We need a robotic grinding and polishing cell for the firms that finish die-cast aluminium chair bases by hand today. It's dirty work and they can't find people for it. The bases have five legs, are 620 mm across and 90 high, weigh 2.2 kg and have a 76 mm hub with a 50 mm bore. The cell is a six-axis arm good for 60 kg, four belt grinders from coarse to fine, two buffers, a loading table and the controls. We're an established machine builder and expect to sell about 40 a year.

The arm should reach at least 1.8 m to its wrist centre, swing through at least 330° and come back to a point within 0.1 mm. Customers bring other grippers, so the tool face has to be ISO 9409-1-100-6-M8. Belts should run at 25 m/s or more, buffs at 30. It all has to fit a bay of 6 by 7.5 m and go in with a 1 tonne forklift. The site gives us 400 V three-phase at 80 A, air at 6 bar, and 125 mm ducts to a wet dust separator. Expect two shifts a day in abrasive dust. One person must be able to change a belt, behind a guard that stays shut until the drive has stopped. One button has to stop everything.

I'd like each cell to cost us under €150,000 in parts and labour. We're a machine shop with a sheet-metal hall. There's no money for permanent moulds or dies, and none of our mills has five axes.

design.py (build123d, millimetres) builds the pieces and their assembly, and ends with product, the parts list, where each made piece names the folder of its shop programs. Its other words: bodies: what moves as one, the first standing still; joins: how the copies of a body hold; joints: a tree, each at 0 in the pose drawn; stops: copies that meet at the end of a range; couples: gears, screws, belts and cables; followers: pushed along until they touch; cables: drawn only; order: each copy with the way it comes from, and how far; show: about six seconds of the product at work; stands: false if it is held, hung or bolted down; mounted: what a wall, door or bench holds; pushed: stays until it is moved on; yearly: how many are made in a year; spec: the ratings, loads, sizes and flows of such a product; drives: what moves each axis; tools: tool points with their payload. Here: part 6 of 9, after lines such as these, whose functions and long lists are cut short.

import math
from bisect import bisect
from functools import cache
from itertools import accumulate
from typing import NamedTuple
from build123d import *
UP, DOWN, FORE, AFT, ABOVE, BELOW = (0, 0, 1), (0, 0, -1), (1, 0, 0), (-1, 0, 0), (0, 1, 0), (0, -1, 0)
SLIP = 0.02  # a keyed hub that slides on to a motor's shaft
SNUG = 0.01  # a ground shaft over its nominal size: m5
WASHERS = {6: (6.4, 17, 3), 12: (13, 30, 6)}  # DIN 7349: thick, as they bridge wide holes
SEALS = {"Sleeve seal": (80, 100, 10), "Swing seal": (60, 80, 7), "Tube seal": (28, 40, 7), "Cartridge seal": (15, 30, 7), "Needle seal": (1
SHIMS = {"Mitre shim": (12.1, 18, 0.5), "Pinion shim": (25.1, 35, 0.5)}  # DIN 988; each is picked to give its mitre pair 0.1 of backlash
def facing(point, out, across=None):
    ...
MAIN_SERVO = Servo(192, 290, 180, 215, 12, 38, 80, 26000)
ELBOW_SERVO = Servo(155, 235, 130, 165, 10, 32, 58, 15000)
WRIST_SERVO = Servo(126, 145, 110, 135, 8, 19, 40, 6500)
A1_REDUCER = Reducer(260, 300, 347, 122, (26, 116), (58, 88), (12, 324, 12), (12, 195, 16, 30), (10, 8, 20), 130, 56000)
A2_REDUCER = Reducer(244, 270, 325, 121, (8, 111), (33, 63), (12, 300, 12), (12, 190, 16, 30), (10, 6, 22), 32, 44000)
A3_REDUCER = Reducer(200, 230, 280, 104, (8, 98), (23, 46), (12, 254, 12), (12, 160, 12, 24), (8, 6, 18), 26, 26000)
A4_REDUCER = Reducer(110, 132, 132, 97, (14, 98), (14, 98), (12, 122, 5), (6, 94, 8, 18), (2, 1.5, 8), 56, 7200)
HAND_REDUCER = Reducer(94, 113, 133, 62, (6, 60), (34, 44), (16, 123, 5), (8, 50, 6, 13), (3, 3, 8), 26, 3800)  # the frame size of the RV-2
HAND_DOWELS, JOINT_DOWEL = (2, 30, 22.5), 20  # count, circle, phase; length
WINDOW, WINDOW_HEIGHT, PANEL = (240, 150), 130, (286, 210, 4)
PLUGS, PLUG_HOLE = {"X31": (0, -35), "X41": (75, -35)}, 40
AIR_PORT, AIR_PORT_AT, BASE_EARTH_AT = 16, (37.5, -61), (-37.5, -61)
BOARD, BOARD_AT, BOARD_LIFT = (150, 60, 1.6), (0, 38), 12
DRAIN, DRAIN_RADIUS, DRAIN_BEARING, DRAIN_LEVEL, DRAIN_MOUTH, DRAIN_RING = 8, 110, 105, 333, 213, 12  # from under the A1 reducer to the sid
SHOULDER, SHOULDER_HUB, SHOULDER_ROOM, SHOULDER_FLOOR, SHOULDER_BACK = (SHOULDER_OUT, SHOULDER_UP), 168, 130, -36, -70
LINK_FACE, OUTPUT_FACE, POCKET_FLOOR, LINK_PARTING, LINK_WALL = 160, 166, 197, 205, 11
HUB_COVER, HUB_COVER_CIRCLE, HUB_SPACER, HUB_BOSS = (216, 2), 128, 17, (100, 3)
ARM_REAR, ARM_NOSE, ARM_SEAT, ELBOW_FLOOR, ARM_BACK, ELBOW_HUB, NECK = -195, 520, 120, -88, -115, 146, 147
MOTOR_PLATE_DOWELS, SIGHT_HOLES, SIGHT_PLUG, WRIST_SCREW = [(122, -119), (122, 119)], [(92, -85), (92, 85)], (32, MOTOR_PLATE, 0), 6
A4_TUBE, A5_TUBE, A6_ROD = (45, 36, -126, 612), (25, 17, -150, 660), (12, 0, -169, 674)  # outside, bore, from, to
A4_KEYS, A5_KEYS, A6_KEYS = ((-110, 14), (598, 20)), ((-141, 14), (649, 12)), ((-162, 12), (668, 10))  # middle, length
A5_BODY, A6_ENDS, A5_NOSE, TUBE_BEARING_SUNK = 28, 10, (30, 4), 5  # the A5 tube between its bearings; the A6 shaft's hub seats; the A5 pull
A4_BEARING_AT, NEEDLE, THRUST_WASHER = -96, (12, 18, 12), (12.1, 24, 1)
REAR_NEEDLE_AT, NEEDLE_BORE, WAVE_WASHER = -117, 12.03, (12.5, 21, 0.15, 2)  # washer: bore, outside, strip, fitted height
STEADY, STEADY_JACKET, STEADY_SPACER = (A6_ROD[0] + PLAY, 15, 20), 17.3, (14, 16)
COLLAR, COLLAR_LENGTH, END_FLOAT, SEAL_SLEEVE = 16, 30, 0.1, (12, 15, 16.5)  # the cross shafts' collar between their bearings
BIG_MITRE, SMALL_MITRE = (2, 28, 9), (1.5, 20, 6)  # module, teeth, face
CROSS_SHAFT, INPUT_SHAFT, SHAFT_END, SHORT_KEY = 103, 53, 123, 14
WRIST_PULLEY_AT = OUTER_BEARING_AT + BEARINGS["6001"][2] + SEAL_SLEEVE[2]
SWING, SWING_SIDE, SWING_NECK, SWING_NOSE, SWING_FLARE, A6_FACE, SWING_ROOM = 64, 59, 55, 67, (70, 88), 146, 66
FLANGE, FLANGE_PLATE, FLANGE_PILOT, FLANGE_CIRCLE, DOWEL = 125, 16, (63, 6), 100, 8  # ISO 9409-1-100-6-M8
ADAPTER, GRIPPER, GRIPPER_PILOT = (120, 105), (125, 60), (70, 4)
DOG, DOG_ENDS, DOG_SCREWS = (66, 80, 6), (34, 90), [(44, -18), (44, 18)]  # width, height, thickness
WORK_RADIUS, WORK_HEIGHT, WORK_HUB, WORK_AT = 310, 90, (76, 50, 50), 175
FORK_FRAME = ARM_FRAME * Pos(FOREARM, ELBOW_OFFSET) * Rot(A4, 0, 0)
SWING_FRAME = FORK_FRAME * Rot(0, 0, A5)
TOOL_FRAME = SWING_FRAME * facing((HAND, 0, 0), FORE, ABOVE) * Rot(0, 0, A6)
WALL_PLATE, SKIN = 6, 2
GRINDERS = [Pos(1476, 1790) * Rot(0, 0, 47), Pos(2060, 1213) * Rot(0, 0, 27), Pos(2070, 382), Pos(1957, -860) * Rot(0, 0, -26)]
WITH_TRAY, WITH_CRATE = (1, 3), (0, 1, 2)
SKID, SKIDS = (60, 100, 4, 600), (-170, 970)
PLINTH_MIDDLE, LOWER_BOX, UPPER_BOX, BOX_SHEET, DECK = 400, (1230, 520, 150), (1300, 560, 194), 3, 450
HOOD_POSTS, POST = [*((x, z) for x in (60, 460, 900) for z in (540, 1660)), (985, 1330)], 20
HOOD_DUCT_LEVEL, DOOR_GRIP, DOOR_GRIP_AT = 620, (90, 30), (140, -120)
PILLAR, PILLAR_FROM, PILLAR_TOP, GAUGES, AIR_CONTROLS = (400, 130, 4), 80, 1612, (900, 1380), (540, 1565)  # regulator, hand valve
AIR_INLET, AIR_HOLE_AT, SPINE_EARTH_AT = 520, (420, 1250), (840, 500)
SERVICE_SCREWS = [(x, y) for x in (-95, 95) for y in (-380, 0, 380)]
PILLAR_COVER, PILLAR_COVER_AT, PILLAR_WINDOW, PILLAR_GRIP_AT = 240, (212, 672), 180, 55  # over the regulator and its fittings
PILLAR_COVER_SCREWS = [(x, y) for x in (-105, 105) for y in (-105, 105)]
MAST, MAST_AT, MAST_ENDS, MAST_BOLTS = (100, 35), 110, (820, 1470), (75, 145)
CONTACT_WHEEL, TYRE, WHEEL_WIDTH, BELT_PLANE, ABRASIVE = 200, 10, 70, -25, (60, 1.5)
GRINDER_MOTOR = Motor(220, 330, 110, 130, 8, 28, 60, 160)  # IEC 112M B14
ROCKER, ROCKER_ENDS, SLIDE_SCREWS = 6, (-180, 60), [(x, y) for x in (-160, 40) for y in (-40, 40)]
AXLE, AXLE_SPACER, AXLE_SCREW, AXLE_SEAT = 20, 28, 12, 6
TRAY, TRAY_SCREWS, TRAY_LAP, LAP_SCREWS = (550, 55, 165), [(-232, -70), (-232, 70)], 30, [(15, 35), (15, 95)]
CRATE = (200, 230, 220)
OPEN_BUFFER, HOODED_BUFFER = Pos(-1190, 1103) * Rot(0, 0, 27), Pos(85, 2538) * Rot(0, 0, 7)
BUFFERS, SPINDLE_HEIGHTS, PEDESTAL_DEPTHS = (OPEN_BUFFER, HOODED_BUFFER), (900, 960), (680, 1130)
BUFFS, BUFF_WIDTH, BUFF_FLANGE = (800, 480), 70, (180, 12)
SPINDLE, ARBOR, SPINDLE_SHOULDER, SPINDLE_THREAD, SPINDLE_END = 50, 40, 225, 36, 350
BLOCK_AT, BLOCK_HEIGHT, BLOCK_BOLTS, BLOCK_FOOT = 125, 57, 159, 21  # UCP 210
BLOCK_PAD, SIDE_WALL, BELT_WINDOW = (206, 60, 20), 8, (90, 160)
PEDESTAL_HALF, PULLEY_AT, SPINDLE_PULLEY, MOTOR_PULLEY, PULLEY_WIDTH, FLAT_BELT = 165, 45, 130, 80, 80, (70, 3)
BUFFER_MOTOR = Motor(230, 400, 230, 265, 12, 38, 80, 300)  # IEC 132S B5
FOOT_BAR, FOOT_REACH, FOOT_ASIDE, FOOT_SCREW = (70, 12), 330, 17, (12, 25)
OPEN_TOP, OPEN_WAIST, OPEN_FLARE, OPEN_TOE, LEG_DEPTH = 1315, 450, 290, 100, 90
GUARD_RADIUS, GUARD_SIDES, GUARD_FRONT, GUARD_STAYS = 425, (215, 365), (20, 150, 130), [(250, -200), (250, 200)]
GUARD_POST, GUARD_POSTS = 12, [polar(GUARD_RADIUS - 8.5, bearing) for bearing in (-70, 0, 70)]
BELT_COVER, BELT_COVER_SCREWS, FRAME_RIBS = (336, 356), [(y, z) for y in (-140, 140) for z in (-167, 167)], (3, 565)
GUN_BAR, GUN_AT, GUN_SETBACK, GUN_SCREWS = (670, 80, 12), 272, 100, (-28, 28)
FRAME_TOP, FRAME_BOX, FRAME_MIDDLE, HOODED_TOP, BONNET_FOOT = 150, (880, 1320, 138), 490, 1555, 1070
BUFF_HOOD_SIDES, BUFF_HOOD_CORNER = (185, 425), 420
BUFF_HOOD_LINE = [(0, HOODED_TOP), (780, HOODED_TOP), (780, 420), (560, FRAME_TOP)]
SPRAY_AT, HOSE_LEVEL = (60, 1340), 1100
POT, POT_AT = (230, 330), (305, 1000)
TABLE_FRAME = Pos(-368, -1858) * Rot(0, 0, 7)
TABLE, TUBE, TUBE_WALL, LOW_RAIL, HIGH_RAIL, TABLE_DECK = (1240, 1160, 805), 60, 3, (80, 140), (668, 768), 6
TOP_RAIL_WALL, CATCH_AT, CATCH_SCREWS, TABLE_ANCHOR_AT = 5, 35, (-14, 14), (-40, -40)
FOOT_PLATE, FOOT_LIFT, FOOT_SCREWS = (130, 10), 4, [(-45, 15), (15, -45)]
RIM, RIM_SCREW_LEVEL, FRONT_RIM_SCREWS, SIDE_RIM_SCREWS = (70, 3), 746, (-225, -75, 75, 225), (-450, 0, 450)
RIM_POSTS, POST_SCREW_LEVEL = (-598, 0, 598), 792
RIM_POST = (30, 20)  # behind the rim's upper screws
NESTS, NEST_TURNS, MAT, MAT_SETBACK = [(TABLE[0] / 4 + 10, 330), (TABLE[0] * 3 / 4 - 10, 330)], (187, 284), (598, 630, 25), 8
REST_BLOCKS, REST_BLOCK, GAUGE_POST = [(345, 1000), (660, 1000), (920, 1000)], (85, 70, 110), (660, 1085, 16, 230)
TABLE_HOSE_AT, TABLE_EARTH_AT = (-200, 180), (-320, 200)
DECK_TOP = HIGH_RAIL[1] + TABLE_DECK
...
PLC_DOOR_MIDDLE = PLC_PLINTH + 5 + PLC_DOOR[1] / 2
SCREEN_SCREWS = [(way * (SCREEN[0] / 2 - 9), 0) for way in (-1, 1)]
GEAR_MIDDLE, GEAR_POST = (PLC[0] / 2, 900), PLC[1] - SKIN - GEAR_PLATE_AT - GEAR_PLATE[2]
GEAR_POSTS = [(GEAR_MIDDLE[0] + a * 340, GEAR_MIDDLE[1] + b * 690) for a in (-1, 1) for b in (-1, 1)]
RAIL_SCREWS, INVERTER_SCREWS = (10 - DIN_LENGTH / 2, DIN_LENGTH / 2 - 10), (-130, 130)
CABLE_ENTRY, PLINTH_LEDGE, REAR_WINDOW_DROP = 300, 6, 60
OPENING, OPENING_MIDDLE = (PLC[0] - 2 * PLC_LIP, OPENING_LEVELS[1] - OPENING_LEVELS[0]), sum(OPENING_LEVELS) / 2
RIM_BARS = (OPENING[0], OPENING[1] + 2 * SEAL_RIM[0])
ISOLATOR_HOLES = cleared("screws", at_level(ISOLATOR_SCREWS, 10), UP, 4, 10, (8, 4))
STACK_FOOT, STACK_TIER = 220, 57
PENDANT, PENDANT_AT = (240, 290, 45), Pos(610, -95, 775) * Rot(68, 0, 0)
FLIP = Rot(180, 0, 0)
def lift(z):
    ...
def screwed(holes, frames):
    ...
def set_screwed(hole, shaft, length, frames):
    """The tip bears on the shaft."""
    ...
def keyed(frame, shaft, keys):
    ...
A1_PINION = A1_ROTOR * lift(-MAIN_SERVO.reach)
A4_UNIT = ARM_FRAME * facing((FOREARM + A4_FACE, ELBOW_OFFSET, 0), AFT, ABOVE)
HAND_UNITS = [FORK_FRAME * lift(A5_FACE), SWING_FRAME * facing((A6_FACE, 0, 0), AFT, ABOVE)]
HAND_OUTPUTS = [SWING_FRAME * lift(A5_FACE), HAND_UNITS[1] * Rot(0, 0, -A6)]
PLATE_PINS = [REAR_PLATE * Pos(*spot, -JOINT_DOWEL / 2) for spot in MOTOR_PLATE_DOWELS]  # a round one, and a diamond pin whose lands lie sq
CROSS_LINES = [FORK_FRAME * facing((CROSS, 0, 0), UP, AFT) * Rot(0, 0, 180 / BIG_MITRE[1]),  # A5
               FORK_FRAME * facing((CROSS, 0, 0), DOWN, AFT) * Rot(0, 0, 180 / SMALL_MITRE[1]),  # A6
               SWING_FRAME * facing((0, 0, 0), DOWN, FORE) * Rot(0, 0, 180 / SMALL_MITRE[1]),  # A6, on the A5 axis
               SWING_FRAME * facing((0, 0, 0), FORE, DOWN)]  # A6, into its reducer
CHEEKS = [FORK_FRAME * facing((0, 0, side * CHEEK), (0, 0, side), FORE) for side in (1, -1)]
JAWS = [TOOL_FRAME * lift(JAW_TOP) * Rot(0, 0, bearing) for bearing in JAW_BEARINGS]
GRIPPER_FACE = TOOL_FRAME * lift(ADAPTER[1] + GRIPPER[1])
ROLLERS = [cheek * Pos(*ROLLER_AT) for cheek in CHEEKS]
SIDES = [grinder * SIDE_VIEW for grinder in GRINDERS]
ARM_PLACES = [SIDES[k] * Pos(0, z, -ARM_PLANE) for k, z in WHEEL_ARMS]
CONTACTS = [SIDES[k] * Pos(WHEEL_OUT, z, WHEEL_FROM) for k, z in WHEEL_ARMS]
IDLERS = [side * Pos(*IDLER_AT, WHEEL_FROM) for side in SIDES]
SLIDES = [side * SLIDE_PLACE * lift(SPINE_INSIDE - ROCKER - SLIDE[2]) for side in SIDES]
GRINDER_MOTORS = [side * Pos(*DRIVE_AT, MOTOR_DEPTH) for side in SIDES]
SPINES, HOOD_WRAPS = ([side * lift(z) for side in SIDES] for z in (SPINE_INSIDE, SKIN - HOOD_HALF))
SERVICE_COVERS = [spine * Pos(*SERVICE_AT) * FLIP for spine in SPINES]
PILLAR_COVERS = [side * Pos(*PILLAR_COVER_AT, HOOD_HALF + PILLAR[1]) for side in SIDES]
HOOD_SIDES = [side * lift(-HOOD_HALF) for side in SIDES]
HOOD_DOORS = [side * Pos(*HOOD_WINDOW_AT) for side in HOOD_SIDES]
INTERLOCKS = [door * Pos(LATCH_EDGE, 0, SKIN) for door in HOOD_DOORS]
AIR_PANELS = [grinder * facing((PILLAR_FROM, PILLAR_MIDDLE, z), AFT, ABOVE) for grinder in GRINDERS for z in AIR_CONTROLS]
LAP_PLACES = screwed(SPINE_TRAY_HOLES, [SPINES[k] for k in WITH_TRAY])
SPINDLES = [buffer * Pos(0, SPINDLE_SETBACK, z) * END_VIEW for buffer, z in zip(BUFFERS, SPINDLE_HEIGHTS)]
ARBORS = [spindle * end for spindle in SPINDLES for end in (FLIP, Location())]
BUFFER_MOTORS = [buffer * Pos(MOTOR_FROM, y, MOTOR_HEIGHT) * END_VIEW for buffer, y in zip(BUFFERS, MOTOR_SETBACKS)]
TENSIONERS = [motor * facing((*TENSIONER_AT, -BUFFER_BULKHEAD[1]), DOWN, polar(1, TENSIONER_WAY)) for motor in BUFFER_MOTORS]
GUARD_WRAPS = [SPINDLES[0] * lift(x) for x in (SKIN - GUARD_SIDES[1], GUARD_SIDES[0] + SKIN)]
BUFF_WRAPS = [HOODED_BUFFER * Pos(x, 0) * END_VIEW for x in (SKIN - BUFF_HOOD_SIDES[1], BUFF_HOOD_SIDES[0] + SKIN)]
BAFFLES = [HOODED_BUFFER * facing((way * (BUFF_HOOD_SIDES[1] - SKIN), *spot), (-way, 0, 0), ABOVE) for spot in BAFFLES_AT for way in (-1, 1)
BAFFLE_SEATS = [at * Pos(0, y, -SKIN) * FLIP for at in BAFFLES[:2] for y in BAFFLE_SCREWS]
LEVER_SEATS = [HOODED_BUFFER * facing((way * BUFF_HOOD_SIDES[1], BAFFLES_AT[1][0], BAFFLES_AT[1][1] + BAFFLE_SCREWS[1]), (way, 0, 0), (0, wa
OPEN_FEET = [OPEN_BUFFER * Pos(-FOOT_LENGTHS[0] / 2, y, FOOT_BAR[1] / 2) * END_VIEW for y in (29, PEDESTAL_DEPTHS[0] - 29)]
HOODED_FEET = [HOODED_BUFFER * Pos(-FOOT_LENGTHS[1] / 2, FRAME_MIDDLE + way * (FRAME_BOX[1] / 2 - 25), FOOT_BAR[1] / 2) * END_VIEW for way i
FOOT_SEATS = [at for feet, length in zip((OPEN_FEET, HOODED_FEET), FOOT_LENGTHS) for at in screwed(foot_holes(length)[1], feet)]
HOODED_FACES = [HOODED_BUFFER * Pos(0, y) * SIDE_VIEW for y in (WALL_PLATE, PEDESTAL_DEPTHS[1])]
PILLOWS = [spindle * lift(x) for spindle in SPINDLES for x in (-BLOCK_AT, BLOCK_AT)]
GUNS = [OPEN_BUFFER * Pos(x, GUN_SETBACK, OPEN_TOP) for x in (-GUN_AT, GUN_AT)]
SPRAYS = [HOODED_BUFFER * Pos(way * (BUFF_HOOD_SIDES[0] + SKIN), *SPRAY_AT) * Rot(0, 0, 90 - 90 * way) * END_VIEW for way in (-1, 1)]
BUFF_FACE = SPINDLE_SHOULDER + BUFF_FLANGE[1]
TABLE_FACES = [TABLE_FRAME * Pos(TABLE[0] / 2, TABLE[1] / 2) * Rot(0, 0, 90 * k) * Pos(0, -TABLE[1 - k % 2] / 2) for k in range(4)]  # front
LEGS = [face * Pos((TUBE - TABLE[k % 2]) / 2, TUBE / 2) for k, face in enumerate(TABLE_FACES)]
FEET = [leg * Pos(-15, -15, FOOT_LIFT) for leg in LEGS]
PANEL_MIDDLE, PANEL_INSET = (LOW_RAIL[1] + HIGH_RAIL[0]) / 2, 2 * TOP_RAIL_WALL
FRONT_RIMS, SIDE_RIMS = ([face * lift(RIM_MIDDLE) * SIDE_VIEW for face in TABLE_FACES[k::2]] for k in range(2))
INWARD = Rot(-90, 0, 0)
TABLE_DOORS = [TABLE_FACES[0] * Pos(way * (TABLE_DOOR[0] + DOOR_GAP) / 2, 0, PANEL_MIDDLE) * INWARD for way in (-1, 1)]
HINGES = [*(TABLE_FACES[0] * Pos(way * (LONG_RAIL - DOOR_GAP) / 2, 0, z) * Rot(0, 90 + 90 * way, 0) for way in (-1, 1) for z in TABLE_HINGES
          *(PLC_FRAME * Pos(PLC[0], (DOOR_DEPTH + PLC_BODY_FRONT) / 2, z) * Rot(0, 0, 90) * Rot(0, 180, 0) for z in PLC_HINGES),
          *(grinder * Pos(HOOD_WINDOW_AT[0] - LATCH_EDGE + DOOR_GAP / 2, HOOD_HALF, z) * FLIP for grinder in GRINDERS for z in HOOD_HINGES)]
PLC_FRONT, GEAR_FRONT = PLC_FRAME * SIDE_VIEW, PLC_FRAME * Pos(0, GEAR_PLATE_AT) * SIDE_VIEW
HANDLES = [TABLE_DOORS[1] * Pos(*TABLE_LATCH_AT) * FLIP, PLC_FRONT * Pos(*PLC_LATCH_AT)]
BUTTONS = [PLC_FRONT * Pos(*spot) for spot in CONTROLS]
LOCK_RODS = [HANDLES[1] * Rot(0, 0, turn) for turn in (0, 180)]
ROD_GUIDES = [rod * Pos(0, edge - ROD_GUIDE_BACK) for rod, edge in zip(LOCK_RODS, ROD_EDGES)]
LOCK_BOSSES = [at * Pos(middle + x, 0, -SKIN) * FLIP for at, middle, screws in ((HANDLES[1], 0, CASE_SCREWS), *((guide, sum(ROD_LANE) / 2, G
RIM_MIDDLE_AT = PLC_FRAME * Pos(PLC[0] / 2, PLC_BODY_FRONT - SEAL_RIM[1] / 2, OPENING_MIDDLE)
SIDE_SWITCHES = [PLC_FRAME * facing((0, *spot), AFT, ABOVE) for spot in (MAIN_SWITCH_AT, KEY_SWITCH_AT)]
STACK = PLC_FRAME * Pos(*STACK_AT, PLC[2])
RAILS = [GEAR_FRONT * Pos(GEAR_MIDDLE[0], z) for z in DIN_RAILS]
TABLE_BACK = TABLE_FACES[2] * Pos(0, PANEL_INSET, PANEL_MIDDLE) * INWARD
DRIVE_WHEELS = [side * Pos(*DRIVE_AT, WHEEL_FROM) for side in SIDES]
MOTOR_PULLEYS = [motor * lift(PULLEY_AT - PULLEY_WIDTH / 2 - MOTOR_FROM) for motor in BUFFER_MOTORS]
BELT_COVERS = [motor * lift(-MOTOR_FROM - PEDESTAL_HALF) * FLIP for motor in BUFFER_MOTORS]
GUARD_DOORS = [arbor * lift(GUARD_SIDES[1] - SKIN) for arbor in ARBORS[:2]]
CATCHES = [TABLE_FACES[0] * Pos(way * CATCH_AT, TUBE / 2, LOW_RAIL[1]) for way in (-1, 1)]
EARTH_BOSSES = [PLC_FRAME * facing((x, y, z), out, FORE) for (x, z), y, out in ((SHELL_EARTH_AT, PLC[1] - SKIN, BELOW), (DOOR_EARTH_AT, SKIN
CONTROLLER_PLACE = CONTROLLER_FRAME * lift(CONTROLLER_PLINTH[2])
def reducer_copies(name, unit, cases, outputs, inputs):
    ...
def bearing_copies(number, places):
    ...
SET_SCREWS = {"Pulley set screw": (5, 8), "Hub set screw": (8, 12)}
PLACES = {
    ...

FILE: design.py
    "Plain wrist pulley": [at * lift(WRIST_PULLEY_AT) for at in (CROSS_LINES[2], FORK_FRAME)],
    "Wrist belt": [cheek * lift(sum(ROLLER_ENDS) / 2) for cheek in CHEEKS],
    "Roller stud": ROLLERS,
    "Tension roller": ROLLERS,
    "Roller screw": screwed(ROLLER_BOLT, ROLLERS),
    "Cheek cover": CHEEKS,
    "Cover screw": screwed(COVER_HOLES, CHEEKS),
    **reducer_copies("Hand reducer", HAND_REDUCER, HAND_UNITS, HAND_OUTPUTS, [HAND_UNITS[0], CROSS_LINES[3] * lift(A6_FACE) * FLIP]),
    "Hand case screw": [*seats(reducer_case_holes(HAND_REDUCER, 1), HAND_UNITS[0]), *seats(reducer_case_holes(HAND_REDUCER, -1), HAND_UNITS[1])],
    "A5 output screw": seats(HAND_THROUGH_BOLTS, HAND_OUTPUTS[0]),
    # The register centres each output; both its pins are diamond pins, with their lands along the circle, and take torque only.
    "Diamond pin": [at * facing((x, y, -JOINT_DOWEL / 2), UP, (-y, x, 0)) for at in HAND_OUTPUTS for x, y, _ in HAND_DOWEL_HOLES.points] + PLATE_PINS[1:],
    "Swing housing": [SWING_FRAME],
    **bearing_copies("6812", [SWING_FRAME * lift(SWING_BEARING_AT)]),
    "Swing seal": [SWING_FRAME * lift(-SWING_SIDE)],
    **bearing_copies("6301", [CROSS_LINES[3] * lift(A6_BEARING_AT)]),
    "Swing circlip": [CROSS_LINES[3] * lift(A6_CIRCLIP_AT)],
    "Tool flange": [TOOL_FRAME],
    "Tool flange screw": seats(FLANGE_BOLTS, TOOL_FRAME),
    # gripper and work
    "Dowel": [TOOL_FRAME * facing((FLANGE_CIRCLE / 2, 0, -DOWEL), UP, ABOVE)],  # a diamond pin too, since the pilot centres the adapter
    "Adapter": [TOOL_FRAME],
    "Adapter screw": seats(ADAPTER_BOLTS, TOOL_FRAME),
    "Gripper body": [TOOL_FRAME * lift(ADAPTER[1])],
    "Gripper screw": seats(GRIPPER_BOLTS, TOOL_FRAME * lift(ADAPTER[1])),
    "Gripper jaw": JAWS,
    "Finger": JAWS,
    "Finger screw": screwed(FINGER_HOLES, JAWS),
    "Drive dog": [GRIPPER_FACE],
    "Dog screw": [GRIPPER_FACE * Pos(*spot, DOG[2]) for spot in DOG_SCREWS],
    "Chair base": [TOOL_FRAME * lift(WORK_AT), *(TABLE_FRAME * Pos(*nest, DECK_TOP + MAT[2]) * Rot(0, 0, turn) for nest, turn in zip(NESTS, NEST_TURNS))],
    # belt grinders
    "Skid": [grinder * Pos(x, SKID[3] / 2, SKID[1] / 2) * SIDE_VIEW for grinder in GRINDERS for x in SKIDS],
    "Skid foot": [grinder * Pos(x, way * SKID[3] / 2) * Rot(0, 0, 90 * way) for grinder in GRINDERS for x in SKIDS for way in (-1, 1)],
    "Grinder footing": [grinder * Pos(PLINTH_MIDDLE, 0, SKID[1] + LOWER_BOX[2]) * FLIP for grinder in GRINDERS],
    "Grinder tub": [grinder * Pos(PLINTH_MIDDLE, 0, SKID[1] + LOWER_BOX[2]) for grinder in GRINDERS],
    "Grinder deck": [grinder * lift(DECK - WALL_PLATE) for grinder in GRINDERS],
    "Spine": SPINES,
    "Motor well": GRINDER_MOTORS,
    "Motor seat": [motor * lift(-WALL_PLATE) for motor in GRINDER_MOTORS],
    "Rocker bar": [spine * SLIDE_PLACE * facing((ROCKER_ENDS[0], 0, -ROCKER / 2), FORE, ABOVE) for spine in SPINES],
    "Service cover": SERVICE_COVERS,
    "Pillar cover": PILLAR_COVERS,
    "Service screw": [cover * Pos(*spot, SKIN) for covers in zip(SERVICE_COVERS, PILLAR_COVERS) for cover, spots in zip(covers, (SERVICE_SCREWS, PILLAR_COVER_SCREWS)) for spot in spots],
    "Hood wrap": HOOD_WRAPS,
    "Duct spigot": [wrap * duct for wraps, duct in ((HOOD_WRAPS, HOOD_DUCT), (GUARD_WRAPS, GUARD_DUCT), (BUFF_WRAPS, BUFF_DUCT)) for wrap in wraps],
    "Hood post": [side * Pos(*spot, SPINE_INSIDE) * FLIP for side in SIDES for spot in HOOD_POSTS],
    "Hood side": HOOD_SIDES,
    "Hood side screw": [side * Pos(*spot) * FLIP for side in HOOD_SIDES for spot in HOOD_POSTS],
    "Hood door": HOOD_DOORS,
    "Door grip": [*(door * Pos(*DOOR_GRIP_AT) * FLIP for door in HOOD_DOORS), *(cover * Pos(PILLAR_GRIP_AT, 0, SKIN) * Rot(0, 0, 90) for cover in PILLAR_COVERS)],
    "Door interlock": INTERLOCKS,
    "Door target": INTERLOCKS,
    "Mast": [grinder * Pos(MAST_AT, MAST[1] / 2 - SPINE_INSIDE, MAST_ENDS[0]) for grinder in GRINDERS],
    "Pillar": [grinder * Pos(PILLAR_FROM + PILLAR[0] / 2, PILLAR_MIDDLE, DECK) for grinder in GRINDERS],
    "Pillar cap": [grinder * Pos(PILLAR_FROM + PILLAR[0] / 2, PILLAR_MIDDLE, PILLAR_TOP - BOX_SHEET) for grinder in GRINDERS],
    "Pillar grommet": [grinder * facing((PILLAR_FROM + PILLAR[0], PILLAR_MIDDLE, AIR_INLET), AFT) for grinder in GRINDERS],
    "Spine grommet": [side * Pos(*AIR_HOLE_AT, SPINE_INSIDE) for side in SIDES],
    "Pressure gauge": [grinder * facing((PILLAR_FROM, PILLAR_MIDDLE, z), AFT) for grinder in GRINDERS for z in GAUGES],
    "Belt regulator": AIR_PANELS[::2],
    "Belt valve": AIR_PANELS[1::2],
    "Wheel arm": ARM_PLACES,
    "Wheel arm screw": screwed(WHEEL_ARM_BOLTS, ARM_PLACES),
    "Contact wheel": CONTACTS,
    "Tyre": CONTACTS,
    "Idler": IDLERS,
    **bearing_copies("3204", [wheel * lift(RACE_AT) for wheel in CONTACTS + IDLERS]),
    "Circlip": [*(wheel * lift(CIRCLIP_AT) for wheel in CONTACTS + IDLERS), A4_UNIT * lift(TUBE_BEARING_SUNK) * FLIP],
    "Axle spacer": [wheel * lift(RACE_AT + WHEEL_RACE) for wheel in CONTACTS + IDLERS],
    "Axle washer": [wheel * lift(RACE_AT) * FLIP for wheel in CONTACTS + IDLERS],
    "Axle screw": [wheel * lift(RACE_AT - WASHERS[AXLE_SCREW][2]) * FLIP for wheel in CONTACTS + IDLERS],
    "Air slide body": SLIDES,
    "Air slide table": SLIDES,
    "Air slide screw": screwed(SPINE_SLIDE_HOLES, SPINES),
    "Slide sensor": SLIDES,
    "Grinder motor frame": GRINDER_MOTORS,
    "Grinder motor rotor": GRINDER_MOTORS,
    "Grinder motor screw": screwed(MOTOR_SEAT_HOLES, [motor * lift(-WALL_PLATE) for motor in GRINDER_MOTORS]),
    "Drive wheel": DRIVE_WHEELS,
    "Hub set screw": [at for hole, motor, hubs in ((DRIVE_SET_HOLE, GRINDER_MOTOR, DRIVE_WHEELS), (MOTOR_SET_HOLE, BUFFER_MOTOR, MOTOR_PULLEYS), (PINION_SET_HOLE, MAIN_SERVO, [A1_PINION]))
                      for at in set_screwed(hole, motor.shaft, SET_SCREWS["Hub set screw"][1], hubs)],
    **{f"Belt P{grit}": [side * lift(-BELT_PLANE)] for grit, side in zip((400, 240, 120, 60), SIDES)},
    "Tray": [GRINDERS[k] * lift(DECK) for k in WITH_TRAY],
    "Tray screw": [GRINDERS[k] * Pos(*spot, DECK + SKIN) for k in WITH_TRAY for spot in TRAY_SCREWS],
    "Lap screw": LAP_PLACES,
    "Lap nut": [at * lift(-WALL_PLATE - SKIN) * FLIP for at in LAP_PLACES],
    "Crate": [GRINDERS[k] * Pos(-8 - CRATE[0] / 2, 0, DECK + SKIN * (k in WITH_TRAY)) for k in WITH_CRATE],
    # buffers
    "Open foot": OPEN_FEET,
    "Foot screw": [at * lift(FOOT_SCREW[1] - FOOT_BAR[1]) for at in FOOT_SEATS],
    "Foot nut": FOOT_SEATS,
    "Open bulkhead": BUFFER_MOTORS[:1],
    "Open face": [OPEN_BUFFER * Pos(0, y) * SIDE_VIEW for y in (WALL_PLATE, PEDESTAL_DEPTHS[0])],
    "Open wall": [OPEN_BUFFER * Pos(x, 0) * END_VIEW for x in (-PEDESTAL_HALF, PEDESTAL_HALF - SIDE_WALL)],
    "Flare": [OPEN_BUFFER * Pos(0, y) * Rot(0, 0, turn) * SIDE_VIEW for y in (WALL_PLATE + LEG_DEPTH / 2, PEDESTAL_DEPTHS[0] - WALL_PLATE - LEG_DEPTH / 2) for turn in (180, 0)],
    "Open top": [OPEN_BUFFER * Pos(0, PEDESTAL_DEPTHS[0] / 2, WALL_ENDS[0][1])],
    "Stay": [*(arbor * Pos(*spot, PEDESTAL_HALF) for arbor in ARBORS[:2] for spot in GUARD_STAYS), *SPRAYS],
    "Guard side": [arbor * lift(GUARD_SIDES[0]) for arbor in ARBORS[:2]],
    "Guard post": [arbor * Pos(*spot, GUARD_SIDES[0] + SKIN) for arbor in ARBORS[:2] for spot in GUARD_POSTS],
    "Guard door": GUARD_DOORS,
    "Guard screw": [door * Pos(*spot, SKIN) for door in GUARD_DOORS for spot in GUARD_POSTS],
    "Guard wrap": GUARD_WRAPS,
    "Gun bar": [OPEN_BUFFER * facing((-GUN_BAR[0] / 2, GUN_SETBACK + GUN_BAR[2] / 2, OPEN_TOP + GUN_BAR[1] / 2), FORE, DOWN)],
    "Compound gun": GUNS,
    "Gun screw": screwed(GUN_BOLTS, GUNS),
    "Hooded foot": HOODED_FEET,
    "Hooded bulkhead": BUFFER_MOTORS[1:],
    "Buffer frame": [HOODED_BUFFER * Pos(0, FRAME_MIDDLE, FRAME_TOP) * FLIP],
    "Frame rib": [HOODED_BUFFER * Pos(0, y + WALL_PLATE / 2, FRAME_TOP - BOX_SHEET) * SIDE_VIEW for y in FRAME_RIBS],
    "Hooded face": HOODED_FACES,
    "Face bolt": seats(FACE_HOLES, HOODED_FACES[0]),
    "Hooded wall": [HOODED_BUFFER * Pos(x, 0) * END_VIEW for x in (-PEDESTAL_HALF, PEDESTAL_HALF - SIDE_WALL)],
    "Hooded top": [HOODED_BUFFER * Pos(0, PEDESTAL_DEPTHS[1] / 2, BONNET_FOOT)],
    "Bonnet": [HOODED_BUFFER * END_VIEW],
    "Bonnet grommet": [HOODED_BUFFER * facing((0, BUFF_HOOD_LINE[1][0], HOSE_LEVEL), BELOW)],
    "Buff hood side": [HOODED_BUFFER * Pos(way * x - SKIN / 2, 0) * END_VIEW for way in (-1, 1) for x in (BUFF_HOOD_SIDES[0] + SKIN / 2, BUFF_HOOD_SIDES[1] - SKIN / 2)],
    "Hose grommet": [HOODED_BUFFER * facing((way * (BUFF_HOOD_SIDES[0] + SKIN), SPRAY_AT[0], HOSE_LEVEL), (-way, 0, 0)) for way in (-1, 1)],
    "Buff hood wrap": BUFF_WRAPS,
    "Baffle": BAFFLES,
    "Baffle screw": BAFFLE_SEATS,
    "Clamping lever": LEVER_SEATS,
    "Baffle nut": [at * lift(-2 * SKIN) * FLIP for at in BAFFLE_SEATS + LEVER_SEATS],
    "Compound pot": [HOODED_BUFFER * Pos(*POT_AT, FRAME_TOP)],
    "Spray gun": [spray * lift(STAY[1]) for spray in SPRAYS],
    "Bearing pad": [buffer * Pos(x, -BLOCK_PAD[2] / 2, z - BLOCK_PAD[0] / 2) for buffer, z in zip(BUFFERS, SPINDLE_HEIGHTS) for x in (-BLOCK_AT, BLOCK_AT)],
    "Pillow block": PILLOWS,
    "Pillow ring": PILLOWS,
    "Pillow block bolt": screwed(BLOCK_HOLES, PILLOWS),
    "Spindle": SPINDLES,
    "Spindle key": [at for spindle in SPINDLES for at in keyed(spindle, SPINDLE, [SPINDLE_KEY])],
    "Spindle pulley": [spindle * lift(PULLEY_AT - PULLEY_WIDTH / 2) for spindle in SPINDLES],
    "Buff flange": [arbor * place for arbor in ARBORS for place in (lift(BUFF_FACE) * FLIP, lift(BUFF_FACE + BUFF_WIDTH))],
    **{f"{name} buff": [arbor * lift(BUFF_FACE + BUFF_DISC)] for name, arbor in zip(("White", "Red", "Sisal", "Black"), ARBORS)},
    **{f"{name} buff disc": [arbor * lift(BUFF_FACE + z) for arbor in pair for z in (0, BUFF_WIDTH - BUFF_DISC)] for name, pair in (("Large", ARBORS[:2]), ("Small", ARBORS[2:]))},
    "Left-hand nut": [arbor * lift(NUT_SEAT) for arbor in ARBORS[::2]],
    "Right-hand nut": [arbor * lift(NUT_SEAT) for arbor in ARBORS[1::2]],
    "Buffer motor frame": BUFFER_MOTORS,
    "Buffer motor rotor": BUFFER_MOTORS,
    "Buffer motor bolt": screwed(motor_holes(BUFFER_MOTOR), BUFFER_MOTORS),
    "Tensioner": TENSIONERS,
    "Tensioner roller": [at * JOCKEY_AXIS for at in TENSIONERS],
    "Tensioner screw": screwed(TENSIONER_BOLT, TENSIONERS),
    "Motor pulley": MOTOR_PULLEYS,
    "Belt cover": BELT_COVERS,
    "Belt cover screw": [cover * Pos(*spot, SKIN) for cover in BELT_COVERS for spot in BELT_COVER_SCREWS],
    "Short flat belt": [SPINDLES[0] * lift(PULLEY_AT)],
    "Long flat belt": [SPINDLES[1] * lift(PULLEY_AT)],
    # loading table
    "Foot plate": FEET,
    "Levelling screw": [foot * Pos(*spot, 50 - FOOT_LIFT) for foot in FEET for spot in FOOT_SCREWS],
    "Table leg": [leg * lift(LEG_FOOT) for leg in LEGS],
    **{f"{name} {level} rail": [face * Pos(-length / 2, TUBE / 2, sum(ends) / 2) * END_VIEW for face in faces]
       for name, length, faces in (("Long", LONG_RAIL, TABLE_FACES[::2]), ("Side", SIDE_RAIL, TABLE_FACES[1::2])) for level, ends in (("top", HIGH_RAIL), ("low", LOW_RAIL))},
    "Table side": [face * Pos(0, PANEL_INSET, PANEL_MIDDLE) * INWARD for face in TABLE_FACES[1::2]],
    "Table back": [TABLE_BACK],
    "Table grommet": [TABLE_BACK * Pos(*TABLE_HOSE_AT)],
    "Table deck": [TABLE_FRAME * lift(HIGH_RAIL[1])],
    "Front rim": FRONT_RIMS,
    "Side rim": SIDE_RIMS,
    "Rim post": [face * Pos(x, RIM_POST[1] / 2, DECK_TOP) for face in TABLE_FACES[::2] for x in RIM_POSTS],

    "Rim screw": [strip * Pos(x, z - RIM_MIDDLE, RIM[1]) for strips, spots in ((FRONT_RIMS, FRONT_RIM_HOLES), (SIDE_RIMS, SIDE_RIM_HOLES)) for strip in strips for x, z in spots],
    "Left door": TABLE_DOORS[:1],
    "Right door": TABLE_DOORS[1:],
    "Hinge frame": HINGES,
    "Hinge leaf": HINGES,
    "Door handle": HANDLES[:1],
    "Door catch": CATCHES,
    "Catch screw": [catch * Pos(x, 0, 5) for catch in CATCHES for x in CATCH_SCREWS],
    "Mat": [TABLE_FRAME * Pos(x, y + MAT_SETBACK, DECK_TOP) for x, y in NESTS],
    "Mandrel": [TABLE_FRAME * Pos(*spot, DECK_TOP + REST_BLOCK[2]) for spot in REST_BLOCKS],
    "Rest block": [TABLE_FRAME * Pos(*spot, DECK_TOP) for spot in REST_BLOCKS],
    "Teaching pin": [TABLE_FRAME * Pos(*GAUGE_POST[:2], DECK_TOP)],
    "Deck screw": [TABLE_FRAME * Pos(*spot, HIGH_RAIL[1]) * FLIP for spot in DECK_FITTINGS],
    # controls
    "Cabinet plinth": [PLC_FRAME * Pos(PLC[0] / 2, PLC[1] / 2, PLC_PLINTH) * FLIP],
    "Cabinet shell": [PLC_FRAME],
    "Cabinet roof": [PLC_FRAME * lift(PLC_ROOF)],
    "Cabinet door": [PLC_FRAME * Pos(PLC[0] / 2, 0, PLC_DOOR_MIDDLE) * INWARD],
    "Cabinet lintel": [PLC_FRAME * Pos(PLC[0] / 2, PLC_BODY_FRONT, z) * INWARD for z in (PLC_PLINTH + PLC_LIP / 2, PLC_ROOF - PLC_LIP / 2)],
    "Seal crossbar": [RIM_MIDDLE_AT * facing((-RIM_BARS[0] / 2, 0, way * (OPENING[1] + SEAL_RIM[0]) / 2), FORE, UP) for way in (-1, 1)],
    "Seal upright": [RIM_MIDDLE_AT * Pos(way * (OPENING[0] + SEAL_RIM[0]) / 2, 0, -RIM_BARS[1] / 2) for way in (-1, 1)],
    "Door seal": [PLC_FRAME * Pos(PLC[0] / 2, SKIN, OPENING_MIDDLE) * INWARD],
    "Lock boss": LOCK_BOSSES,
    "Lock screw": [*(at * lift(SKIN) for holes in (INTERLOCK_THREADS, TARGET_THREADS) for at in screwed(holes, INTERLOCKS)), *(boss * lift(LOCK_BOSS + LOCK_EAR) for boss in LOCK_BOSSES)],
    "Lock case": HANDLES[1:],
    "Lock pinion": HANDLES[1:],
    "Upper lock rod": LOCK_RODS[:1],
    "Lower lock rod": LOCK_RODS[1:],
    "Rod guide": ROD_GUIDES,
    "Door lock": HANDLES[1:],
    "Lock spindle": HANDLES[1:],
    "Lock cam": [HANDLES[1] * lift(CAM_SEAT) * FLIP],
    "Cam screw": [HANDLES[1] * lift(CAM_SEAT - LOCK_CAM[2]) * FLIP],
    "Earth boss": EARTH_BOSSES,
    "Anchor lug": [PLC_FRAME * Pos(x, PLC[1] + PLINTH_LEDGE + ANCHOR_LUG[1] / 2) for x in (ANCHOR_LUG[0], PLC[0] - ANCHOR_LUG[0])],
    "Cable entry": [PLC_FRAME * facing((PLC[0] / 2, CABLE_ENTRY, PLC_PLINTH), DOWN, FORE)],
    "Window trim": [PLC_FRAME * facing((PLC[0] / 2, PLC[1] + PLINTH_LEDGE, PLC_PLINTH - REAR_WINDOW_DROP), BELOW, FORE)],
    **{name: [PLC_FRAME * facing((PLC[0], *spot), FORE, ABOVE)] for name, spot in zip(("Filter fan", "Exit filter"), VENTS_AT)},
    "Gear post": [GEAR_FRONT * Pos(*spot, -GEAR_PLATE[2] - GEAR_POST) for spot in GEAR_POSTS],
    "Gear plate": [GEAR_FRONT * lift(-GEAR_PLATE[2])],
    "Gear plate screw": [GEAR_FRONT * Pos(*spot) for spot in GEAR_POSTS],
    "DIN rail": RAILS,
    "Rail screw": [rail * Pos(x, 0, 1) for rail in RAILS for x in RAIL_SCREWS],
    "Main breaker": [RAILS[0] * Pos(-240, 0)],
    "Motor breakers": [RAILS[0] * Pos(-20, 0)],
    "Power supply": [RAILS[0] * Pos(220, 0)],
    "Controller breaker": [RAILS[0] * Pos(150, 0)],
    "Supply breaker": [RAILS[0] * Pos(-178, 0)],
    "PLC": [RAILS[1] * Pos(-170, 0)],
    "Safety relay": [RAILS[1] * Pos(20, 0)],
    "Contactor": [RAILS[1] * Pos(x, 0) for x in (130, 220)],
    "Terminal strip": [RAILS[2]],
    "Inverter": [GEAR_FRONT * Pos(*spot) for spot in INVERTERS],
    "Inverter screw": [GEAR_FRONT * Pos(x, z + way, 4) for x, z in INVERTERS for way in INVERTER_SCREWS],
    "Touch panel": [PLC_FRONT * Pos(*SCREEN_AT)],
    "Touch panel glass": [PLC_FRONT * Pos(*SCREEN_AT, 9)],
    "Touch panel screw": [PLC_FRONT * Pos(*SCREEN_AT, -SKIN) * Pos(*spot) * FLIP for spot in SCREEN_SCREWS],
    "White button": [BUTTONS[k] for k in (0, 2, 3)],
    "Green button": BUTTONS[1:2],
    "Stop button": BUTTONS[4:5],
    "Yellow button": BUTTONS[5:6],
    "Selector switch": [*BUTTONS[6:], SIDE_SWITCHES[1]],
    "Main switch": SIDE_SWITCHES[:1],
    "Main switch body": SIDE_SWITCHES[:1],
    "Switch screw": [*screwed(SENSOR_HOLES, SLIDES), *seats(ISOLATOR_HOLES, SIDE_SWITCHES[0])],
    "Ring nut": [HANDLES[0] * lift(-DOOR_SHEET) * FLIP, *(at * lift(-SKIN) * FLIP for at in (HANDLES[1], *BUTTONS, SIDE_SWITCHES[1])), STACK * lift(-ROOF_PLATE) * FLIP,
                 *(at * lift(-PILLAR[2]) * FLIP for at in AIR_PANELS)],
    "Stack light foot": [STACK],
    **{f"{colour} light": [STACK * lift(STACK_FOOT + k * STACK_TIER)] for k, colour in enumerate(("Green", "Amber", "Red"))},
    "Eye bolt": [PLC_FRAME * Pos(*spot, PLC[2]) for spot in PLC_EYES],
    "Eye bolt nut": [PLC_FRAME * Pos(*spot, PLC_ROOF) * FLIP for spot in PLC_EYES],
    "Controller plinth": [CONTROLLER_PLACE * Pos(*(corner + side / 2 for corner, side in zip(PLINTH_CORNER, CONTROLLER_PLINTH))) * FLIP],
    **{name: [CONTROLLER_PLACE] for name in ("Controller", "Controller door", "Controller port", "Controller lock", "Pendant")},
    "Pendant screen": [CONTROLLER_PLACE * PENDANT_AT * lift(PENDANT[2])],
    "Pendant stop": [CONTROLLER_PLACE * PENDANT_AT * Pos(60, 126, PENDANT[2])],
}

CAP_SCREWS = {
    "Base bolt": (20, 55), "Plug panel screw": (6, 16), "Board screw": (3, 8), "A1 output screw": (16, 55), "A1 case screw": (12, 50), "Main servo screw": (12, 30),
    "A2 case screw": (12, 50), "A2 output screw": (16, 55), "Clamp screw": (8, 16), "A3 case screw": (12, 45), "A3 output screw": (12, 50), "Elbow servo screw": (10, 30),
    "Motor plate screw": (6, 20), "Wrist servo screw": (6, 30), "Valve plate screw": (8, 20), "Valve screw": (5, 12), "Junction box screw": (6, 16),
    "Wrist housing screw": (8, 30), "A4 case screw": (5, 100), "Fork screw": (8, 30), "Cartridge screw": (4, 16), "Cover screw": (5, 30), "Hand case screw": (5, 20),
    "A5 output screw": (8, 65), "Tool flange screw": (6, 20), "Adapter screw": (8, 30), "Gripper screw": (8, 35), "Finger screw": (6, 25), "Wheel arm screw": (12, 45),
    "Axle screw": (AXLE_SCREW, 75), "Lap screw": (6, 16), "Grinder motor screw": (8, 20), "Gun screw": (8, 20), "Deck screw": (8, 25), "Gear plate screw": (8, 12),
    "Rail screw": (4, 6), "Inverter screw": (4, 8), "Touch panel screw": (5, 8), "Base earth screw": (6, 12), "Earth screw": (6, 8), "Catch screw": (3, 8),
    "Motor socket screw": (4, 10), "Roller screw": (6, 45), "Dog screw": (8, 16), "Tensioner screw": (12, 100), "Switch screw": (4, 16),
}
RAIL_MODULES = {"Main breaker": (80, 130, 85), "Motor breakers": (270, 98, 92), "Power supply": (70, 125, 120), "Controller breaker": (54, 90, 75), "Supply breaker": (36, 90, 75),
                "PLC": (240, 100, 80), "Safety relay": (45, 100, 120),
                "Contactor": (55, 112, 125), "Terminal strip": (520, 60, 48)}


if __name__ == "__main__":
    assembly = Compound(children=[
        PLACES["Floor plate"][0] * make_floor_plate(),  # Floor plate-1
        PLACES["Base"][0] * make_base(),  # Base-1
        *[at * make_cap_screw(*CAP_SCREWS["Base bolt"]) for at in PLACES["Base bolt"]],  # Base bolt
        PLACES["Plug panel"][0] * make_plug_panel(),  # Plug panel-1
        *[at * make_cap_screw(*CAP_SCREWS["Plug panel screw"]) for at in PLACES["Plug panel screw"]],  # Plug panel screw
        *[at * make_panel_socket() for at in PLACES["Panel socket"]],  # Panel socket
        *[at * make_lock_nut(PLUG_HOLE) for at in PLACES["Socket nut"]],  # Socket nut
        PLACES["Motor socket"][0] * make_motor_socket(),  # Motor socket-1
        *[at * make_cap_screw(*CAP_SCREWS["Motor socket screw"]) for at in PLACES["Motor socket screw"]],  # Motor socket screw
        PLACES["Air port"][0] * make_air_port(),  # Air port-1
        PLACES["Air port nut"][0] * make_lock_nut(AIR_PORT),  # Air port nut-1
        *[at * make_earth_lug() for at in PLACES["Earth lug"]],  # Earth lug
        PLACES["Base earth screw"][0] * make_cap_screw(*CAP_SCREWS["Base earth screw"]),  # Base earth screw-1
        PLACES["Earth nut"][0] * make_nut(6),  # Earth nut-1
        *[at * make_cap_screw(*CAP_SCREWS["Earth screw"]) for at in PLACES["Earth screw"]],  # Earth screw
        *[at * make_spacer(3, BOARD_LIFT, PANEL[2]) for at in PLACES["Board spacer"]],  # Board spacer
        PLACES["Resolver board"][0] * make_resolver_board(),  # Resolver board-1
        *[at * make_cap_screw(*CAP_SCREWS["Board screw"]) for at in PLACES["Board screw"]],  # Board screw
        PLACES["A1 reducer case"][0] * make_reducer_case(A1_REDUCER),  # A1 reducer case-1
        PLACES["A1 reducer output"][0] * make_reducer_output(A1_REDUCER),  # A1 reducer output-1
        PLACES["A1 reducer input"][0] * make_centre_gear(),  # A1 reducer input-1
        *[at * make_reducer_bearing(A1_REDUCER) for at in PLACES["A1 reducer bearing"]],  # A1 reducer bearing
        PLACES["A1 reducer seal"][0] * make_reducer_seal(A1_REDUCER),  # A1 reducer seal-1
        *[at * make_cap_screw(*CAP_SCREWS["A1 output screw"]) for at in PLACES["A1 output screw"]],  # A1 output screw
        *[at * make_cap_screw(*CAP_SCREWS["A1 case screw"]) for at in PLACES["A1 case screw"]],  # A1 case screw
        PLACES["Column"][0] * make_column(),  # Column-1
        PLACES["Cable sleeve"][0] * make_cable_sleeve(),  # Cable sleeve-1
        *[at * make_cable_bung() for at in PLACES["Cable bung"]],  # Cable bung
        PLACES["Stop ring"][0] * make_stop_ring(),  # Stop ring-1
        *[at * make_grease_plug() for at in PLACES["Grease plug"]],  # Grease plug
        PLACES["Sleeve seal"][0] * make_lip_seal(*SEALS["Sleeve seal"]),  # Sleeve seal-1
        PLACES["Drain O-ring"][0] * make_o_ring(DRAIN_RING),  # Drain O-ring-1
        PLACES["A1 pinion"][0] * make_a1_pinion(),  # A1 pinion-1
        *[at * make_servo_case(MAIN_SERVO) for at in PLACES["Main servo case"]],  # Main servo case
        *[at * make_servo_rotor(MAIN_SERVO) for at in PLACES["Main servo rotor"]],  # Main servo rotor
        *[at * make_cap_screw(*CAP_SCREWS["Main servo screw"]) for at in PLACES["Main servo screw"]],  # Main servo screw
        *[at * make_servo_part(MAIN_SERVO, "stator") for at in PLACES["Main servo stator"]],  # Main servo stator
        *[at * make_servo_part(MAIN_SERVO, "brake") for at in PLACES["Main servo brake"]],  # Main servo brake
        *[at * make_servo_part(MAIN_SERVO, "resolver") for at in PLACES["Main servo resolver"]],  # Main servo resolver
        *[at * make_servo_part(MAIN_SERVO, "bearing") for at in PLACES["Main servo bearing"]],  # Main servo bearing
        PLACES["A2 reducer case"][0] * make_reducer_case(A2_REDUCER),  # A2 reducer case-1
        PLACES["A2 reducer output"][0] * make_reducer_output(A2_REDUCER),  # A2 reducer output-1
        PLACES["A2 reducer input"][0] * make_input_gear(A2_REDUCER, MAIN_SERVO, OUTPUT_FACE - SHOULDER_BACK),  # A2 reducer input-1
        *[at * make_reducer_bearing(A2_REDUCER) for at in PLACES["A2 reducer bearing"]],  # A2 reducer bearing
        PLACES["A2 reducer seal"][0] * make_reducer_seal(A2_REDUCER),  # A2 reducer seal-1
        *[at * make_cap_screw(*CAP_SCREWS["A2 case screw"]) for at in PLACES["A2 case screw"]],  # A2 case screw
        *[at * make_cap_screw(*CAP_SCREWS["A2 output screw"]) for at in PLACES["A2 output screw"]],  # A2 output screw
        *[at * make_stop_buffer() for at in PLACES["Stop buffer"]],  # Stop buffer
        *[at * make_stop_pin() for at in PLACES["Stop pin"]],  # Stop pin
        PLACES["Link arm"][0] * make_link_arm(),  # Link arm-1
        *[at * make_spacer(5, HUB_SPACER, 8) for at in PLACES["Hub spacer"]],  # Hub spacer
        *[at * make_hub_cover() for at in PLACES["Hub cover"]],  # Hub cover
        *[at * make_hub_boss() for at in PLACES["Hub boss"]],  # Hub boss
        *[at * make_button_screw(5, 8) for at in PLACES["Hub cover screw"]],  # Hub cover screw
        *[at * make_conduit_clamp() for at in PLACES["Conduit clamp"]],  # Conduit clamp
        *[at * make_cap_screw(*CAP_SCREWS["Clamp screw"]) for at in PLACES["Clamp screw"]],  # Clamp screw
        PLACES["A3 reducer case"][0] * make_reducer_case(A3_REDUCER),  # A3 reducer case-1
        PLACES["A3 reducer output"][0] * make_reducer_output(A3_REDUCER),  # A3 reducer output-1
        PLACES["A3 reducer input"][0] * make_input_gear(A3_REDUCER, ELBOW_SERVO, OUTPUT_FACE - ARM_BACK),  # A3 reducer input-1
        *[at * make_reducer_bearing(A3_REDUCER) for at in PLACES["A3 reducer bearing"]],  # A3 reducer bearing
        PLACES["A3 reducer seal"][0] * make_reducer_seal(A3_REDUCER),  # A3 reducer seal-1
        *[at * make_cap_screw(*CAP_SCREWS["A3 case screw"]) for at in PLACES["A3 case screw"]],  # A3 case screw
        *[at * make_cap_screw(*CAP_SCREWS["A3 output screw"]) for at in PLACES["A3 output screw"]],  # A3 output screw
        PLACES["Elbow servo case"][0] * make_servo_case(ELBOW_SERVO),  # Elbow servo case-1
        PLACES["Elbow servo rotor"][0] * make_servo_rotor(ELBOW_SERVO),  # Elbow servo rotor-1
        *[at * make_cap_screw(*CAP_SCREWS["Elbow servo screw"]) for at in PLACES["Elbow servo screw"]],  # Elbow servo screw
        PLACES["Elbow servo stator"][0] * make_servo_part(ELBOW_SERVO, "stator"),  # Elbow servo stator-1
        PLACES["Elbow servo brake"][0] * make_servo_part(ELBOW_SERVO, "brake"),  # Elbow servo brake-1
        PLACES["Elbow servo resolver"][0] * make_servo_part(ELBOW_SERVO, "resolver"),  # Elbow servo resolver-1
        *[at * make_servo_part(ELBOW_SERVO, "bearing") for at in PLACES["Elbow servo bearing"]],  # Elbow servo bearing
        PLACES["Arm housing"][0] * make_arm_housing(),  # Arm housing-1
        PLACES["Inspection plug"][0] * make_inspection_plug(),  # Inspection plug-1
        PLACES["Motor plate"][0] * make_motor_plate(),  # Motor plate-1
        *[at * make_cap_screw(*CAP_SCREWS["Motor plate screw"]) for at in PLACES["Motor plate screw"]],  # Motor plate screw
        PLACES["Plate dowel"][0] * make_dowel(JOINT_DOWEL),  # Plate dowel-1
        *[at * make_grommet(*SIGHT_PLUG) for at in PLACES["Sight plug"]],  # Sight plug
        PLACES["Harness sleeve"][0] * make_harness_sleeve(),  # Harness sleeve-1
        *[at * make_servo_case(WRIST_SERVO) for at in PLACES["Wrist servo case"]],  # Wrist servo case
        *[at * make_servo_rotor(WRIST_SERVO) for at in PLACES["Wrist servo rotor"]],  # Wrist servo rotor
        *[at * make_cap_screw(*CAP_SCREWS["Wrist servo screw"]) for at in PLACES["Wrist servo screw"]],  # Wrist servo screw
        *[at * make_ring(*WASHERS[WRIST_SCREW]) for at in PLACES["Wrist servo washer"]],  # Wrist servo washer
        *[at * make_servo_part(WRIST_SERVO, "stator") for at in PLACES["Wrist servo stator"]],  # Wrist servo stator
        *[at * make_servo_part(WRIST_SERVO, "brake") for at in PLACES["Wrist servo brake"]],  # Wrist servo brake
        *[at * make_servo_part(WRIST_SERVO, "resolver") for at in PLACES["Wrist servo resolver"]],  # Wrist servo resolver
        *[at * make_servo_part(WRIST_SERVO, "bearing") for at in PLACES["Wrist servo bearing"]],  # Wrist servo bearing
        PLACES["A4 servo pulley"][0] * make_servo_pulley(0),  # A4 servo pulley-1
        PLACES["A5 servo pulley"][0] * make_servo_pulley(1),  # A5 servo pulley-1
        *[at * make_set_screw(*SET_SCREWS["Pulley set screw"]) for at in PLACES["Pulley set screw"]],  # Pulley set screw
        *[at * make_rear_belt() for at in PLACES["Rear belt"]],  # Rear belt
        PLACES["A4 tube"][0] * make_a4_tube(),  # A4 tube-1
        PLACES["A4 pulley"][0] * make_a4_pulley(),  # A4 pulley-1
        PLACES["A4 pulley key"][0] * make_key(A4_TUBE[0], A4_KEYS[0][1]),  # A4 pulley key-1
        PLACES["A4 input key"][0] * make_key(A4_TUBE[0], A4_KEYS[1][1]),  # A4 input key-1
        PLACES["Bearing 6009 inner"][0] * make_inner_ring("6009"),  # Bearing 6009 inner-1
        PLACES["Bearing 6009 outer"][0] * make_outer_ring("6009"),  # Bearing 6009 outer-1
        PLACES["Bearing 6805 inner"][0] * make_inner_ring("6805"),  # Bearing 6805 inner-1
        PLACES["Bearing 6805 outer"][0] * make_outer_ring("6805"),  # Bearing 6805 outer-1
        PLACES["A5 tube"][0] * make_a5_tube(),  # A5 tube-1
        PLACES["A5 pulley"][0] * make_a5_pulley(),  # A5 pulley-1
        PLACES["A5 pulley key"][0] * make_key(A5_TUBE[0], A5_KEYS[0][1]),  # A5 pulley key-1
        PLACES["A5 pinion key"][0] * make_key(A5_TUBE[0], A5_KEYS[1][1]),  # A5 pinion key-1
        PLACES["Bearing 6005 inner"][0] * make_inner_ring("6005"),  # Bearing 6005 inner-1
        PLACES["Bearing 6005 outer"][0] * make_outer_ring("6005"),  # Bearing 6005 outer-1
        PLACES["Tube seal"][0] * make_lip_seal(*SEALS["Tube seal"]),  # Tube seal-1
        PLACES["Pinion shim"][0] * make_ring(*SHIMS["Pinion shim"]),  # Pinion shim-1
        *[at * make_ring(NEEDLE_BORE, *NEEDLE[1:]) for at in PLACES["Needle bush"]],  # Needle bush
        *[at * make_lip_seal(*SEALS["Needle seal"]) for at in PLACES["Needle seal"]],  # Needle seal
        PLACES["A6 shaft"][0] * make_a6_shaft(),  # A6 shaft-1
        PLACES["Steady bush"][0] * make_ring(*STEADY),  # Steady bush-1
        PLACES["Steady jacket"][0] * make_ring(STEADY[1], STEADY_JACKET, STEADY[2]),  # Steady jacket-1
        *[at * make_steady_spacer() for at in PLACES["Steady spacer"]],  # Steady spacer
        PLACES["Wave washer"][0] * make_wave_washer(),  # Wave washer-1
        *[at * make_ring(*THRUST_WASHER) for at in PLACES["Thrust washer"]],  # Thrust washer
        PLACES["Coupling"][0] * make_coupling(),  # Coupling-1
        PLACES["Coupling key"][0] * make_key(A6_ENDS, A6_KEYS[0][1]),  # Coupling key-1
        PLACES["A6 pinion key"][0] * make_key(A6_ENDS, A6_KEYS[1][1]),  # A6 pinion key-1
        *[at * make_key(A6_ROD[0], SHORT_KEY) for at in PLACES["Short key"]],  # Short key
        PLACES["Valve plate"][0] * make_valve_plate(),  # Valve plate-1
        *[at * make_cap_screw(*CAP_SCREWS["Valve plate screw"]) for at in PLACES["Valve plate screw"]],  # Valve plate screw
        *[at * make_valve_island() for at in PLACES["Valve island"]],  # Valve island
        *[at * make_air_regulator() for at in PLACES["Air regulator"]],  # Air regulator
        *[at * make_cap_screw(*CAP_SCREWS["Valve screw"]) for at in PLACES["Valve screw"]],  # Valve screw
        PLACES["Junction box"][0] * make_junction_box(),  # Junction box-1
        *[at * make_cap_screw(*CAP_SCREWS["Junction box screw"]) for at in PLACES["Junction box screw"]],  # Junction box screw
        PLACES["Wrist housing"][0] * make_wrist_housing(),  # Wrist housing-1
        *[at * make_cap_screw(*CAP_SCREWS["Wrist housing screw"]) for at in PLACES["Wrist housing screw"]],  # Wrist housing screw
        PLACES["A4 reducer case"][0] * make_reducer_case(A4_REDUCER),  # A4 reducer case-1
        PLACES["A4 reducer output"][0] * make_reducer_output(A4_REDUCER),  # A4 reducer output-1
        PLACES["A4 reducer input"][0] * make_a4_input(),  # A4 reducer input-1
        *[at * make_reducer_bearing(A4_REDUCER) for at in PLACES["A4 reducer bearing"]],  # A4 reducer bearing
        *[at * make_reducer_seal(A4_REDUCER) for at in PLACES["A4 reducer seal"]],  # A4 reducer seal
        *[at * make_cap_screw(*CAP_SCREWS["A4 case screw"]) for at in PLACES["A4 case screw"]],  # A4 case screw
        PLACES["Fork"][0] * make_fork(),  # Fork-1
        *[at * make_cap_screw(*CAP_SCREWS["Fork screw"]) for at in PLACES["Fork screw"]],  # Fork screw
        PLACES["A5 mitre pinion"][0] * make_mitre_gear(BIG_MITRE, A5_TUBE[0], 38, A5_PINION_BACK, -SNUG - SLIP),  # A5 mitre pinion-1
        PLACES["A6 mitre pinion"][0] * make_mitre_gear(SMALL_MITRE, A6_ENDS, 22, A6_PINION_BACK),  # A6 mitre pinion-1
        PLACES["A5 mitre wheel"][0] * make_mitre_gear(BIG_MITRE, A6_ROD[0], 30, WHEEL_BACK),  # A5 mitre wheel-1
        *[at * make_mitre_gear(SMALL_MITRE, A6_ROD[0], 22, WHEEL_BACK) for at in PLACES["A6 mitre wheel"]],  # A6 mitre wheel
        *[at * make_cross_shaft() for at in PLACES["Cross shaft"]],  # Cross shaft
        PLACES["A6 input shaft"][0] * make_a6_input_shaft(),  # A6 input shaft-1
        *[at * make_ring(*SHIMS["Mitre shim"]) for at in PLACES["Mitre shim"]],  # Mitre shim
        *[at * make_ring(*SEAL_SLEEVE) for at in PLACES["Seal sleeve"]],  # Seal sleeve
        *[at * make_lip_seal(*SEALS["Cartridge seal"]) for at in PLACES["Cartridge seal"]],  # Cartridge seal
        *[at * make_o_ring(CARTRIDGE_ROOT) for at in PLACES["Cartridge O-ring"]],  # Cartridge O-ring
        *[at * make_cartridge() for at in PLACES["Cartridge"]],  # Cartridge
        *[at * make_cap_screw(*CAP_SCREWS["Cartridge screw"]) for at in PLACES["Cartridge screw"]],  # Cartridge screw
        *[at * make_inner_ring("6001") for at in PLACES["Bearing 6001 inner"]],  # Bearing 6001 inner
